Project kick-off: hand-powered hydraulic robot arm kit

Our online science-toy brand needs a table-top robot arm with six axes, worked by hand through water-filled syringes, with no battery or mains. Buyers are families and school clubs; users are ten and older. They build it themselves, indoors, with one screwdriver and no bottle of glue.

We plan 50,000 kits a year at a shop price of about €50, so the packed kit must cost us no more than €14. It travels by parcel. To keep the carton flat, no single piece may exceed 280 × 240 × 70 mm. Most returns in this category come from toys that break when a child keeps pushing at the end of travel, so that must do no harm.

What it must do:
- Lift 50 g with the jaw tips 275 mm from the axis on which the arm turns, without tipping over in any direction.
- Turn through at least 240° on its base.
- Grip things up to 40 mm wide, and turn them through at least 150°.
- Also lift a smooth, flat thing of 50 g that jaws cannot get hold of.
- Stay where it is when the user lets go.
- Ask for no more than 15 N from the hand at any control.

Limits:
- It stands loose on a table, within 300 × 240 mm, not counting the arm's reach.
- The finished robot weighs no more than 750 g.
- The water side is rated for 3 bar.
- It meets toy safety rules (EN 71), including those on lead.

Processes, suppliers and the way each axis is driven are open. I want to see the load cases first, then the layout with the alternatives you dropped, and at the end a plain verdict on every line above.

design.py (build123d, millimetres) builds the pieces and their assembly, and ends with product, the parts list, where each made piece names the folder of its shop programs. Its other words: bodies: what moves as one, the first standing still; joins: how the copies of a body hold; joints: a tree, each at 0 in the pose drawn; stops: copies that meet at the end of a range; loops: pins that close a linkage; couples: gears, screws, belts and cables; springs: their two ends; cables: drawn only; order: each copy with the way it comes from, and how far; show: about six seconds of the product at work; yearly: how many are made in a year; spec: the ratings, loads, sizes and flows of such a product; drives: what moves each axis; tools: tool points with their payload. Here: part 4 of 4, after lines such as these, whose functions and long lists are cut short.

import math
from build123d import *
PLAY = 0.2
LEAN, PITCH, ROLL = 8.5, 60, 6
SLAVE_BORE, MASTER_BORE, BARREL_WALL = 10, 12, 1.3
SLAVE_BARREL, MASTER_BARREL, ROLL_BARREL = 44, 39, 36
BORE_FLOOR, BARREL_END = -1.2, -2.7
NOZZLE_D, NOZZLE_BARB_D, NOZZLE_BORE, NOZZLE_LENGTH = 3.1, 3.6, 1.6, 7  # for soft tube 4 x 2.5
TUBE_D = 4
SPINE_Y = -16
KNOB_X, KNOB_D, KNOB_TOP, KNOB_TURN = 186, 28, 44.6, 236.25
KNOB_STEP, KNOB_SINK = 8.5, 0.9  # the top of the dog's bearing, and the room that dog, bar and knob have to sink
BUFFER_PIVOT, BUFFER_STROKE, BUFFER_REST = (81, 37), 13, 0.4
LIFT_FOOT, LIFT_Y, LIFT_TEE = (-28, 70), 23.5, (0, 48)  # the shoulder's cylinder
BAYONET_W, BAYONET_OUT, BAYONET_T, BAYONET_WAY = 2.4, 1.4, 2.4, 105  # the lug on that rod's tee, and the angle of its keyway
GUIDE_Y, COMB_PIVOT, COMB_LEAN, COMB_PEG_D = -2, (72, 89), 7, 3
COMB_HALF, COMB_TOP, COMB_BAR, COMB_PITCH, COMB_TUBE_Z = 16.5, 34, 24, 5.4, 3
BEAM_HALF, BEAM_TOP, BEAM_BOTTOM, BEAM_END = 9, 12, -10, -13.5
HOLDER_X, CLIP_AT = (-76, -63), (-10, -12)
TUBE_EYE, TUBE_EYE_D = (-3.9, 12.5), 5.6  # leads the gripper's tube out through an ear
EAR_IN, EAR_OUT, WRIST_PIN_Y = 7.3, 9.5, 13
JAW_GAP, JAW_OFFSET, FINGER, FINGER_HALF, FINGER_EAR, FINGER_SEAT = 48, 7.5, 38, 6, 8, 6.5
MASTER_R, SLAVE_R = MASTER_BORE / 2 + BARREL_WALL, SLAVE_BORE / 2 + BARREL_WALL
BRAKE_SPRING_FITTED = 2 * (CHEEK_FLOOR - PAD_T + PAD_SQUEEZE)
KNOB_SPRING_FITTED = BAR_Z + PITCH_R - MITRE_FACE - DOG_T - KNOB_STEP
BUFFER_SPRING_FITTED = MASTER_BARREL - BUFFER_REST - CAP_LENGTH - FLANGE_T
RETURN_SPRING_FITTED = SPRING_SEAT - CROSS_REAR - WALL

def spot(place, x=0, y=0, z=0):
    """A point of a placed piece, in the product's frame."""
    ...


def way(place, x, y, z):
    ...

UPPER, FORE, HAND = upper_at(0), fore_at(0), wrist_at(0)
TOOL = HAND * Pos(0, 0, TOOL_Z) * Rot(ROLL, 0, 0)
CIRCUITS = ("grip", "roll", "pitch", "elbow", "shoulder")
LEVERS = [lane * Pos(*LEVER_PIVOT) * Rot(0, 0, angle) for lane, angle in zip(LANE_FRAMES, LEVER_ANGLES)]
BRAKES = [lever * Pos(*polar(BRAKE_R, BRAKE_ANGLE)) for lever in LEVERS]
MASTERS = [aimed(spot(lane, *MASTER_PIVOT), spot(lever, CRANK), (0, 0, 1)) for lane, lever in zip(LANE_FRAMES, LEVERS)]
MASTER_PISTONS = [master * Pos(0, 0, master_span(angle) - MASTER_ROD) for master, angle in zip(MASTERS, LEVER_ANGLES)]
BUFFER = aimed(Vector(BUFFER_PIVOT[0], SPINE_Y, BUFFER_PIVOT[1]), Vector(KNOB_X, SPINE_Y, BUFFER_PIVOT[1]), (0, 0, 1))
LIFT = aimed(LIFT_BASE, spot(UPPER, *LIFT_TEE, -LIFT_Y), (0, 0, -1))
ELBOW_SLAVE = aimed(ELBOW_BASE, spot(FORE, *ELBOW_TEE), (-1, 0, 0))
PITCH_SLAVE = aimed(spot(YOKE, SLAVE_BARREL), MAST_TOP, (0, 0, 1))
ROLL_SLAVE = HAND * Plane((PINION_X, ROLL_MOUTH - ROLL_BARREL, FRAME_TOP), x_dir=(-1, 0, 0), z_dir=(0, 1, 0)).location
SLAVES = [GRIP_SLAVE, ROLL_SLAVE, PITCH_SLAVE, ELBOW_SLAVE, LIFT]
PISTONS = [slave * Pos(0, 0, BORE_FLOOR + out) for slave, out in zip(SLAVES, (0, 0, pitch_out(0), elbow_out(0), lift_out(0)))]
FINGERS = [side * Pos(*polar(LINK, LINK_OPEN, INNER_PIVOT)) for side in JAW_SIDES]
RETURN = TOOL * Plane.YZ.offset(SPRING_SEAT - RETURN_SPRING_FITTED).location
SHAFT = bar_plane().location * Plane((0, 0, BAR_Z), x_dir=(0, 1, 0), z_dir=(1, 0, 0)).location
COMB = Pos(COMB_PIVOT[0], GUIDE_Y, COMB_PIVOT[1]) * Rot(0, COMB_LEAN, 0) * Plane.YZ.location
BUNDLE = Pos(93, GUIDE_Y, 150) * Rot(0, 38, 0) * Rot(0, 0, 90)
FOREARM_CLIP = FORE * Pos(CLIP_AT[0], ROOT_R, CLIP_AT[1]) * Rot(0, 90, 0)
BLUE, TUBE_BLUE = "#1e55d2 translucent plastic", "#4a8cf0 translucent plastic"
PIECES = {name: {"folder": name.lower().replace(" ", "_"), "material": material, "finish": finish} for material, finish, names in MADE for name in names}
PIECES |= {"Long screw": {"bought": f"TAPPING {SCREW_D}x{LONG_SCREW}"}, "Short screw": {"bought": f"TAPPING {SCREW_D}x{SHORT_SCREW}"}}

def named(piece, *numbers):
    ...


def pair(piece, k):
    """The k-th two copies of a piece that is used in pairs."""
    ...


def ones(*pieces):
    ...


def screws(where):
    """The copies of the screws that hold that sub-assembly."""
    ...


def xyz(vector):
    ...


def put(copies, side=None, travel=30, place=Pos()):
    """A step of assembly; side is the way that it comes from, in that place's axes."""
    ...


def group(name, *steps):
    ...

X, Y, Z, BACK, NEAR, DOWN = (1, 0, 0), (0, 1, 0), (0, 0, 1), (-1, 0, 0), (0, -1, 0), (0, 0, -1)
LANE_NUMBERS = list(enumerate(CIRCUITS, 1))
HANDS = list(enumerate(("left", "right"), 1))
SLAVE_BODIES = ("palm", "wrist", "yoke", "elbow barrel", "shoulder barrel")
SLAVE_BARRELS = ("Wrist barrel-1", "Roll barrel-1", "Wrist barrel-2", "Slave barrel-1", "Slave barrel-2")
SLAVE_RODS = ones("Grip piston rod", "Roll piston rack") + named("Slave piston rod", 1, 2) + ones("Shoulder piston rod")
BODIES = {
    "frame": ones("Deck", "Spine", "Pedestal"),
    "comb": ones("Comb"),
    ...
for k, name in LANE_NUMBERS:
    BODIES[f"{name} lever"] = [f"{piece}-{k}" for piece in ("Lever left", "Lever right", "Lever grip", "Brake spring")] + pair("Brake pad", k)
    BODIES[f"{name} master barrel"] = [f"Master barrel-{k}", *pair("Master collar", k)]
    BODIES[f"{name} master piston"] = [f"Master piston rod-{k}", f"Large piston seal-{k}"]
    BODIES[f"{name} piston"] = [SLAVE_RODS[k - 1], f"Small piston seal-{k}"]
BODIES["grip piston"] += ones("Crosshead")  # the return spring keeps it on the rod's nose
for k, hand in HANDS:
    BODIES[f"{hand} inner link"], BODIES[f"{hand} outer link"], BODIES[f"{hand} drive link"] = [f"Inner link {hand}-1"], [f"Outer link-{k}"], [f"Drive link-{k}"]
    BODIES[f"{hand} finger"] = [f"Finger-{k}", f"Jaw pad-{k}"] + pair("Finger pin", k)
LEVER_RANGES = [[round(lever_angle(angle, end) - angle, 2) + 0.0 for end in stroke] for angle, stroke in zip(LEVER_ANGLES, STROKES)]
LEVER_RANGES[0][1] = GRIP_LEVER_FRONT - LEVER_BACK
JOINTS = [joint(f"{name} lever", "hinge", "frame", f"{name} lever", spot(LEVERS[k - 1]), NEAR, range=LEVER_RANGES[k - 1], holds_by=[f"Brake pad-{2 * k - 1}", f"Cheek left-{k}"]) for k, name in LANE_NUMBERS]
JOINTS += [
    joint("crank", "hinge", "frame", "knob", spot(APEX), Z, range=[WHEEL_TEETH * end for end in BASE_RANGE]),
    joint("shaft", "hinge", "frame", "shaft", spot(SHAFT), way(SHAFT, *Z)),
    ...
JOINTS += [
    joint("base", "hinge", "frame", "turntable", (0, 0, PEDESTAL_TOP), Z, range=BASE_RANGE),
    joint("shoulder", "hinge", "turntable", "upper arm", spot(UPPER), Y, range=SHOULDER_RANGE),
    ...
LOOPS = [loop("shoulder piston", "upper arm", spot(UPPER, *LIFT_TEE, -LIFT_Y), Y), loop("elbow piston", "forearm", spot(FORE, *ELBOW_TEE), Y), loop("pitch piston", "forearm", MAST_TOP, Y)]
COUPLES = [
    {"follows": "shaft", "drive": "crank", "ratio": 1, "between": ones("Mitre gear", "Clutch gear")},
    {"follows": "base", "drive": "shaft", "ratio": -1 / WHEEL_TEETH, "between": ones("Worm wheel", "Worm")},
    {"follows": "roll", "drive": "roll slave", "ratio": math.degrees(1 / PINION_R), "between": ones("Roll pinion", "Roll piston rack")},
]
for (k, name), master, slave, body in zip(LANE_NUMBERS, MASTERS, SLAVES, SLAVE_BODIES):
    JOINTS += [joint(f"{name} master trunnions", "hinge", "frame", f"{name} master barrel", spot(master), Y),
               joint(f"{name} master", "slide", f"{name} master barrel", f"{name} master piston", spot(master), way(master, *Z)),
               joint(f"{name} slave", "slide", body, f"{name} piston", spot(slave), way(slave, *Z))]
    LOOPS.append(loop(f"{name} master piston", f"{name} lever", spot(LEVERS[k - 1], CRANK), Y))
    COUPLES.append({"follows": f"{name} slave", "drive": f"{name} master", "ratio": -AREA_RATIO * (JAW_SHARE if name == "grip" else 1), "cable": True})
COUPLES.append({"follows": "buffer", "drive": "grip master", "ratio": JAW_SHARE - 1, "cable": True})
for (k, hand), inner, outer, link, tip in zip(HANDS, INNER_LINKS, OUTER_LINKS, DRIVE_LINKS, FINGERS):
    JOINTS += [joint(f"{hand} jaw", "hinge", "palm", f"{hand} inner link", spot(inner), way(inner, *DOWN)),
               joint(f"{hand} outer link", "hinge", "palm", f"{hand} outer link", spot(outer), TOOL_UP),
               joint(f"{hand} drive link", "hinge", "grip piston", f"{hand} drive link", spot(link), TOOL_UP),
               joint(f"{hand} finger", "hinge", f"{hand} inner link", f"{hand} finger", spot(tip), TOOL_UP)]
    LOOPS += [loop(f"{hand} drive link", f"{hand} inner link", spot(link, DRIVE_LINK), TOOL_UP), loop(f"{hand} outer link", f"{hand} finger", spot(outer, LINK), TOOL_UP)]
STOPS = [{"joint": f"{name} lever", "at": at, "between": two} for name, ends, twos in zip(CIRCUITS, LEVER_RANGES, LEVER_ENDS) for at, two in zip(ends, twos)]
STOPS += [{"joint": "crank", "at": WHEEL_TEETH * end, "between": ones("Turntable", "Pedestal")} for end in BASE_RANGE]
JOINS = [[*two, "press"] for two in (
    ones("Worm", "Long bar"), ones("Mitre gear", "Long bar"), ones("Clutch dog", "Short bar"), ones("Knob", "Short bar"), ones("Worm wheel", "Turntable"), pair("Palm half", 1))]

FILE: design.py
JOINS += [[*two, "snap"] for two in (
    ones("Forearm clip", "Forearm right"), ones("Roll pinion", "Wrist barrel"), ones("Cup holder", "Wrist barrel"), ones("Suction cup", "Cup holder"),
    *zip(pair("Palm half", 1), 2 * ones("Cup holder")),
    ones("Knob", "Spine"), ones("Crank handle", "Knob"), ones("Comb", "Guide post"), ones("Buffer cap", "Buffer barrel"), ones("Buffer barrel", "Spine"), ["Large piston seal-6", "Buffer plunger-1"],
    ["Slave barrel-2", "Turntable-1"], *(pair("Slave collar", k) for k in (1, 2, 3)),
    *zip(named("Pivot pin", 1, 2, 3, 4), ones("Upper arm left", "Upper arm right", "Nose left", "Nose right")))]
JOINS += [[*two, "glue"] for two in (  # the foam is self-adhesive
    *zip(named("Small pad", 1, 2, 3, 4), named("Foot", 1, 2) + 2 * ones("Deck")), *zip(named("Medium pad", 1, 2, 3, 4), 4 * ones("Deck")), *zip(named("Jaw pad", 1, 2), named("Finger", 1, 2)))]
JOINS += [[f"Finger pin-{k}", f"Finger-{(k + 1) // 2}", "snap"] for k in (1, 2, 3, 4)]

for k, _ in LANE_NUMBERS:
    JOINS += [[f"Lever grip-{k}", f"Lever left-{k}", "snap"], [f"Lever grip-{k}", f"Lever right-{k}", "snap"],
              [f"Cheek left-{k}", "Deck-1", "snap"], [f"Cheek right-{k}", "Deck-1", "snap"], [*pair("Master collar", k), "snap"],
              [f"Large piston seal-{k}", f"Master piston rod-{k}", "snap"], [f"Small piston seal-{k}", SLAVE_RODS[k - 1], "snap"],
              *([copy, f"Brake spring-{k}", "press"] for copy in pair("Brake pad", k))]


def spring(copy, place, start, end, bodies):
    return {"copy": copy, "from": [bodies[0], xyz(spot(place, z=start))], "to": [bodies[1], xyz(spot(place, z=end))]}


SPRINGS = [spring(f"Brake spring-{k}", BRAKES[k - 1], -BRAKE_SPRING_FITTED / 2, BRAKE_SPRING_FITTED / 2, 2 * [f"{name} lever"]) for k, name in LANE_NUMBERS]
SPRINGS += [spring("Knob spring-1", Pos(KNOB_X, SPINE_Y, KNOB_STEP), 0, KNOB_SPRING_FITTED, ("frame", "knob")),
            spring("Buffer spring-1", BUFFER, MASTER_BARREL - BUFFER_SPRING_FITTED, MASTER_BARREL, ("buffer piston", "frame")),
            spring("Return spring-1", RETURN, 0, RETURN_SPRING_FITTED, ("grip piston", "palm"))]


def piston_steps(k):
    """A slave's rod with its seal stretched on and oiled."""
    return [put(SLAVE_RODS[k - 1]), put(f"Small piston seal-{k}", DOWN, 10, SLAVES[k - 1])]


def collar_steps(piece, k, barrel_place):
    """A collar's halves come from the sides."""
    return [put(copy, side, 16, barrel_place) for copy, side in zip(pair(piece, k), (X, BACK))]


def lever_steps(k, name):
    """The lever is laid in one cheek, its brake goes in as one, and the other cheek closes over both."""
    master, lever = MASTERS[k - 1], LEVERS[k - 1]
    return [group(f"{name} master", put(f"Master piston rod-{k}"), put(f"Large piston seal-{k}", DOWN, 10, master),
                  put(f"Master barrel-{k}", DOWN, 45, master), *collar_steps("Master collar", k, master)),
            group(f"{name} arm", put(f"Lever right-{k}"), put(f"@{name} master", NEAR), put(f"Lever left-{k}", NEAR), put(f"Lever grip-{k}", X, 15, lever)),
            group(f"{name} brake", put(f"Brake spring-{k}"), put(f"Brake pad-{2 * k - 1}", NEAR, 10), put(f"Brake pad-{2 * k}", Y, 10)),
            group(f"{name} control", put(f"Cheek left-{k}"), put(f"@{name} arm", Y), put(f"@{name} brake", Y), put(f"Cheek right-{k}", Y), put(screws("levers")[k - 1], Y, 25)),
            {"put": [f"@{name} control"], "path": [[0, 0, 25], [30, 0, 50]]}]


def finger_group(k, hand):
    place = FINGERS[k - 1]
    return group(f"{hand} finger", put(f"Finger-{k}"), put(f"Inner link {hand}-1", BACK, 15, place), put(f"Outer link-{k}", BACK, 15, place),
                 put(pair("Finger pin", k), Z, 20, place), put(f"Jaw pad-{k}", NEAR, 10, place))


def jaw_steps(k, hand, first, last, screw_side):
    """One side of the gripper: a knuckle is pegged on the palm, finger and drive link are laid in, and the other knuckle closes them in."""
    return [put(first, Z, 30, TOOL), put(f"@{hand} finger", DOWN, 30, TOOL), put(f"Drive link-{k}", DOWN, 20, TOOL), put(last, DOWN, 30, TOOL), put(screws("knuckles")[k - 1], screw_side, 20, TOOL)]


BAYONET_TURN = math.degrees(math.atan2(way(LIFT, *Z).Z, way(LIFT, *Z).X)) + LEAN - BAYONET_WAY  # from its place to the keyway

ORDER = [
    *(finger_group(k, hand) for k, hand in HANDS),
    group("palm", put("Palm half-2"), put("Crosshead-1", Z, 20, TOOL), put("Return spring-1", Z, 10, TOOL), put("Palm half-1", Z, 20, TOOL)),
    group("gripper", put("@palm"), *jaw_steps(*HANDS[0], "Knuckle top-1", "Knuckle bottom-1", Z), *jaw_steps(*HANDS[1], "Knuckle bottom-2", "Knuckle top-2", DOWN)),
    group("grip cylinder", *piston_steps(1), put("Wrist barrel-1", BACK, 50, TOOL), put("Roll pinion-1", BACK, 45, TOOL), put("Cup holder-1", X, 15, TOOL), put("Suction cup-1", X, 10, TOOL)),
    group("roll cylinder", *piston_steps(2), put("Roll barrel-1", DOWN, 45, ROLL_SLAVE)),
    group("wrist", put("Wrist cradle-1"), put("@grip cylinder", Z, 45, HAND), put("Wrist frame-1", Z, 30, HAND), put("@roll cylinder", Z, 20, HAND),
          put("Wrist cover-1", Z, 35, HAND), put(screws("wrist"), DOWN, 25, HAND)),
    group("pitch cylinder", *piston_steps(3), put("Wrist barrel-2", DOWN, 45, PITCH_SLAVE), *collar_steps("Slave collar", 1, PITCH_SLAVE)),
    group("elbow piston", *piston_steps(4)),
    group("shoulder cylinder", *piston_steps(5), put("Slave barrel-2", DOWN, 45, LIFT), *collar_steps("Slave collar", 3, LIFT)),
    group("nose", put("Nose right-1"), put("@pitch cylinder", NEAR), put("Nose left-1", NEAR), put(screws("nose"), Y, 20)),
    group("forearm", put("Forearm right-1"), put("@nose", NEAR), put("@elbow piston", NEAR),
          put("Forearm left-1", NEAR), put(screws("forearm"), NEAR, 25), put("Forearm clip-1", Z, 15), put("@wrist", X, 40, HAND),
          put("Pivot pin-3", NEAR, 20), put("Pivot pin-4", Y, 20), put("Yoke right-1", Y), put("Yoke left-1", NEAR), put(screws("yoke"), NEAR, 25)),
    group("arm", put("Upper arm right-1"), put("Slave barrel-1", NEAR), put("Upper arm left-1", NEAR), put(screws("upper arm"), Y, 30),
          put("Tube hanger-1", Y, 20), put(screws("hanger"), Y, 20), put("@forearm", Z, 60, ELBOW_SLAVE), put("Elbow pin-1", Y, 40), put(screws("elbow"), NEAR, 25),
          *collar_steps("Slave collar", 2, ELBOW_SLAVE),
          put("@shoulder cylinder", Y, 30) | {"turn": {"at": xyz(spot(UPPER, *LIFT_TEE, -LIFT_Y)), "axis": Y, "angle": round(BAYONET_TURN, 2)}}),
    group("turntable", put("Turntable-1"), put(ones("Shoulder cheek left", "Shoulder cheek right"), Z), put(screws("cheeks"), DOWN, 20)),
    group("stand", put("Pedestal-1"), put(named("Foot", 1, 2), DOWN, 20), put(screws("feet"), DOWN, 25), put(named("Small pad", 1, 2), DOWN, 10),
          put("@turntable", Z, 45), put("Worm wheel-1", DOWN), put(screws("wheel"), DOWN, 20)),
    group("shaft", put("Long bar-1"), put("Worm-1", DOWN, 35, SHAFT), put("Mitre gear-1", Z, 20, SHAFT)),
    group("dog", put("Clutch dog-1"), put("Short bar-1", Z, 15)),
    group("spine", put("Spine-1"), put("Guide post-1", Z), put(screws("post"), DOWN, 50), put("Comb-1", X, 20)),
    group("buffer", put("Buffer plunger-1"), put("Large piston seal-6", BACK, 10), put("Buffer barrel-1", BACK, 45), put("Buffer spring-1", X, 50), put("Buffer cap-1", X, 25)),
    put("Deck-1"), put("@shaft", Z), put("Knob spring-1", Z, 25), put("@dog", Z, 25), put("Clutch gear-1", Z, 20),
    put("@spine", Z, 60), put(screws("spine"), DOWN, 25), put("@stand", Z, 60), put(screws("pedestal"), DOWN, 50),
    put("Knob-1", Z), put("Crank handle-1", Z, 20), put(named("Small pad", 3, 4) + named("Medium pad", 1, 2, 3, 4), DOWN, 10), put("@buffer", Z, 20),
    *(step for k, name in LANE_NUMBERS for step in lever_steps(k, name)),
    put("@arm", Z, 60), put("Pivot pin-1", NEAR, 20), put("Pivot pin-2", Y, 20), put("Bundle clip-1", Z, 20), put("@gripper", X, 20, TOOL),
]


def tube(d, *stations):
    """A run through stations (body, point) or (body, point, direction); without a direction it heads from the last point to the next."""
    points = [Vector(station[1]) for station in stations]
    ways = [Vector(station[2]) if len(station) > 2 else (points[k + 1] - points[k]).normalized() + (points[k] - points[k - 1]).normalized() for k, station in enumerate(stations)]
    return {"d": d, "finish": TUBE_BLUE, "through": [[station[0], xyz(point), xyz(heading.normalized())] for station, point, heading in zip(stations, points, ways)]}


def nozzle(body, place, reach, side, outward):
    """The stations of a tube that is pushed on a nozzle, toward its tip (outward = 1) or back (-1)."""
    heading = way(place, *side)
    return [(body, spot(place) + heading * (reach + length), heading * outward) for length in (NOZZLE_LENGTH - 2, NOZZLE_LENGTH)[::outward]]


def guided(k):
    """The k-th tube's way up behind the post, through the comb and through the bundle clip."""
    across = k - 3
    return [("frame", (COMB_PIVOT[0] + 6, GUIDE_Y + COMB_PITCH * across, COMB_PIVOT[1] - 10), Z),
            *(("comb", spot(COMB, COMB_PITCH * across, up, COMB_TUBE_Z), way(COMB, *Y)) for up in (COMB_BAR, COMB_TOP)),
            ("frame", spot(BUNDLE, (TUBE_D + PLAY) * across), way(BUNDLE, *Z))]


def held(side):
    """Along the forearm's top, through its holder."""
    return [("forearm", spot(FORE, x, BEAM_TOP + TUBE_D / 2 + PLAY, side * (TUBE_D / 2 + 0.4)), BACK) for x in (HOLDER_X[1] + 2, HOLDER_X[0] + 1)]


def free(body, *points):
    return [(body, point) for point in points]


MASTER_ENDS = [nozzle(f"{name} master barrel", master, MASTER_R, X, 1) for name, master in zip(CIRCUITS, MASTERS)]
SLAVE_ENDS = [nozzle(body, slave, *((-BARREL_END, DOWN) if k in (0, 2) else (SLAVE_R, X)), -1) for k, (body, slave) in enumerate(zip(SLAVE_BODIES, SLAVES))]
CLIPPED = [("forearm", spot(FOREARM_CLIP, TUBE_D / 2 - 5.8, TUBE_D / 2 + 1.55, along), BACK) for along in (6, -6)]
THROUGH_EYE = ("wrist", spot(HAND, TUBE_EYE[0] - 0.6, EAR_OUT, TUBE_EYE[1]), way(HAND, 0.2, -1, 0))
SHORT_ROUTE = [*MASTER_ENDS[0], *free("frame", (60, -80, 40), (56, -60, 45), (53, -35, 44), (59, -20.5, 41)), *nozzle("frame", BUFFER, -BARREL_END, DOWN, -1)]
ROUTES = [
    [*nozzle("frame", BUFFER, MASTER_R, X, 1), *guided(1), *free("frame", (108, -13, 172), (120, -28, 169.5)), *free("turntable", (114.5, -39.5, 152), (80, -39, 144)),
     *free("upper arm", (55, -35, 152), (36, -28, 174)), *free("forearm", (24, -17, 198), (11, -8.5, 206.5), (-4, -3, 207)), *held(1), ("forearm", (-66, -24, 209), BACK), THROUGH_EYE, *SLAVE_ENDS[0]],
    [*MASTER_ENDS[1], *free("frame", (64, -48, 44), (70, -28, 54), (75.5, -11, 64)), *guided(2), *free("frame", (120, -6, 173), (150, -2, 193.5)), *free("turntable", (155, 2, 214), (138.5, 4, 227)),
     *free("upper arm", (100, 6, 221), (64, 8, 211.5)), *CLIPPED, ("forearm", (2, 6, 207.2)), *held(-1), *free("forearm", (-54, 13, 209), (-88, 36, 210)), *SLAVE_ENDS[1]],
    [*MASTER_ENDS[2], *free("frame", (66, 16, 50)), *guided(3), *free("frame", (124, -1, 177), (154, 6, 201)), *free("turntable", (161, 10, 226), (134, 8, 246)),
     *free("upper arm", (75, 2, 235)), *SLAVE_ENDS[2]],
    [*MASTER_ENDS[3], *free("frame", (65, 41, 49), (76, 14, 60)), *guided(4), *free("frame", (101, -1, 171)), *free("turntable", (97, -12, 189), (78, -20, 196)),
     *free("upper arm", (57, -23, 189), (34.5, -21.5, 178), (20, -12.5, 175), (11, 2.5, 175), (-8, 16, 175), (-29.5, 11, 167), (-34.5, 4, 147.5)), *SLAVE_ENDS[3]],
    [*MASTER_ENDS[4], *free("frame", (65.5, 66.5, 51.5), (76, 24.5, 58.5)), *guided(5), *free("frame", (110, 8.5, 175)), *free("turntable", (105, 19.5, 189), (92, 31.5, 185.5)),
     *free("upper arm", (82.5, 33.5, 159), (78, 32, 130)), *free("turntable", (68, 30, 102), (52, 28, 78), (30, 25, 66), (12, 23.5, 57.5)), ("turntable", (-6, 23.7, 54.5), BACK), *SLAVE_ENDS[4]],
]

# There is no electrical supply: the hand is the only source of power, and water carries it: 2 bar lifts the loaded arm, and the rating is 3.
# Tube 0: grip master to buffer. Tube 1: buffer to grip slave. Tubes 2 to 5: the roll, pitch, elbow and shoulder masters to their slaves.
CABLES = [tube(TUBE_D, *route) for route in (SHORT_ROUTE, *ROUTES)]

for name, master, slave, route in zip(CIRCUITS, MASTER_PISTONS, PISTONS, [SHORT_ROUTE + ROUTES[0], *ROUTES[1:]]):
    CABLES.append(tube(1, (f"{name} master piston", spot(master), way(master, *DOWN)), *route, (f"{name} piston", spot(slave), way(slave, *Z))))
CABLES.append(tube(1, ("grip master piston", spot(MASTER_PISTONS[0]), way(MASTER_PISTONS[0], *DOWN)), *SHORT_ROUTE, ("buffer piston", spot(BUFFER, z=BUFFER_REST), X)))

WATER_BAR = 3
# One passage for each kind of barrel: from just inside the nozzle to under the piston, and through the buffer
PORTS = [(spot(MASTERS[2], MASTER_R + 4), spot(MASTERS[2], z=2), {}), (spot(LIFT, SLAVE_R + 4), spot(LIFT, z=2), {}), (spot(PITCH_SLAVE, z=BARREL_END - 4), spot(PITCH_SLAVE, z=1), {}),
         (spot(ROLL_SLAVE, SLAVE_R + 4), spot(ROLL_SLAVE, z=2), {"open": {"roll lever": LEVER_RANGES[1][1]}}), (spot(BUFFER, z=BARREL_END - 4), spot(BUFFER, MASTER_R + 4), {})]
FLOWS = [{"of": "water", "bar": WATER_BAR, "in": xyz(mouth), "out": xyz(room), "bore": 1, **more} for mouth, room, more in PORTS]
PUSH = round(WATER_BAR / 10 * math.pi * SLAVE_BORE ** 2 / 4)


def levers(seconds, crank=None, **strokes):
    move = {f"{name} lever": round(low + (high - low) * strokes[name], 1) for name, (low, high) in zip(CIRCUITS, LEVER_RANGES) if name in strokes}
    return {"move": move | ({} if crank is None else {"crank": crank}), "seconds": seconds}


product = {
    "name": "HydroBot hydraulic robot arm",
    "yearly": 50000,
    "pieces": PIECES,
    "bodies": BODIES,
    "joins": JOINS,
    "joints": JOINTS,
    "loops": LOOPS,
    "couples": COUPLES,
    "stops": STOPS,
    "springs": SPRINGS,
    "cables": CABLES,
    "drives": [{"joint": f"{name} slave", "by": [barrel, piston], "rated": PUSH, "peak": 1.5 * PUSH, "speed": 25} for name, barrel, piston in zip(CIRCUITS, SLAVE_BARRELS, SLAVE_RODS)],
    "tools": [{"on": "Jaw pad-1", "at": xyz(spot(FINGERS[0], FINGER / 2, -JAW_OFFSET - JAW_GAP / 2)), "payload_kg": 0.05}],
    "order": ORDER,
    "show": [levers(1.2, shoulder=0.35, elbow=0.3, pitch=0.3), levers(0.6, grip=0.8), levers(1.2, shoulder=0.9, elbow=0.75, pitch=0.85),
             levers(2, crank=-2400, roll=0.98), levers(1.2, shoulder=0.35, elbow=0.3, pitch=0.3), levers(0.5, grip=0)],
    "spec": {"grams": 650, "flows": FLOWS, "loads": [{"in": barrel, "bar": WATER_BAR} for barrel in (*SLAVE_BARRELS, *named("Master barrel", 1, 2, 3, 4, 5), "Buffer barrel-1")]
             + [{"joint": "crank", "newton_metres": 0.18}]},
}
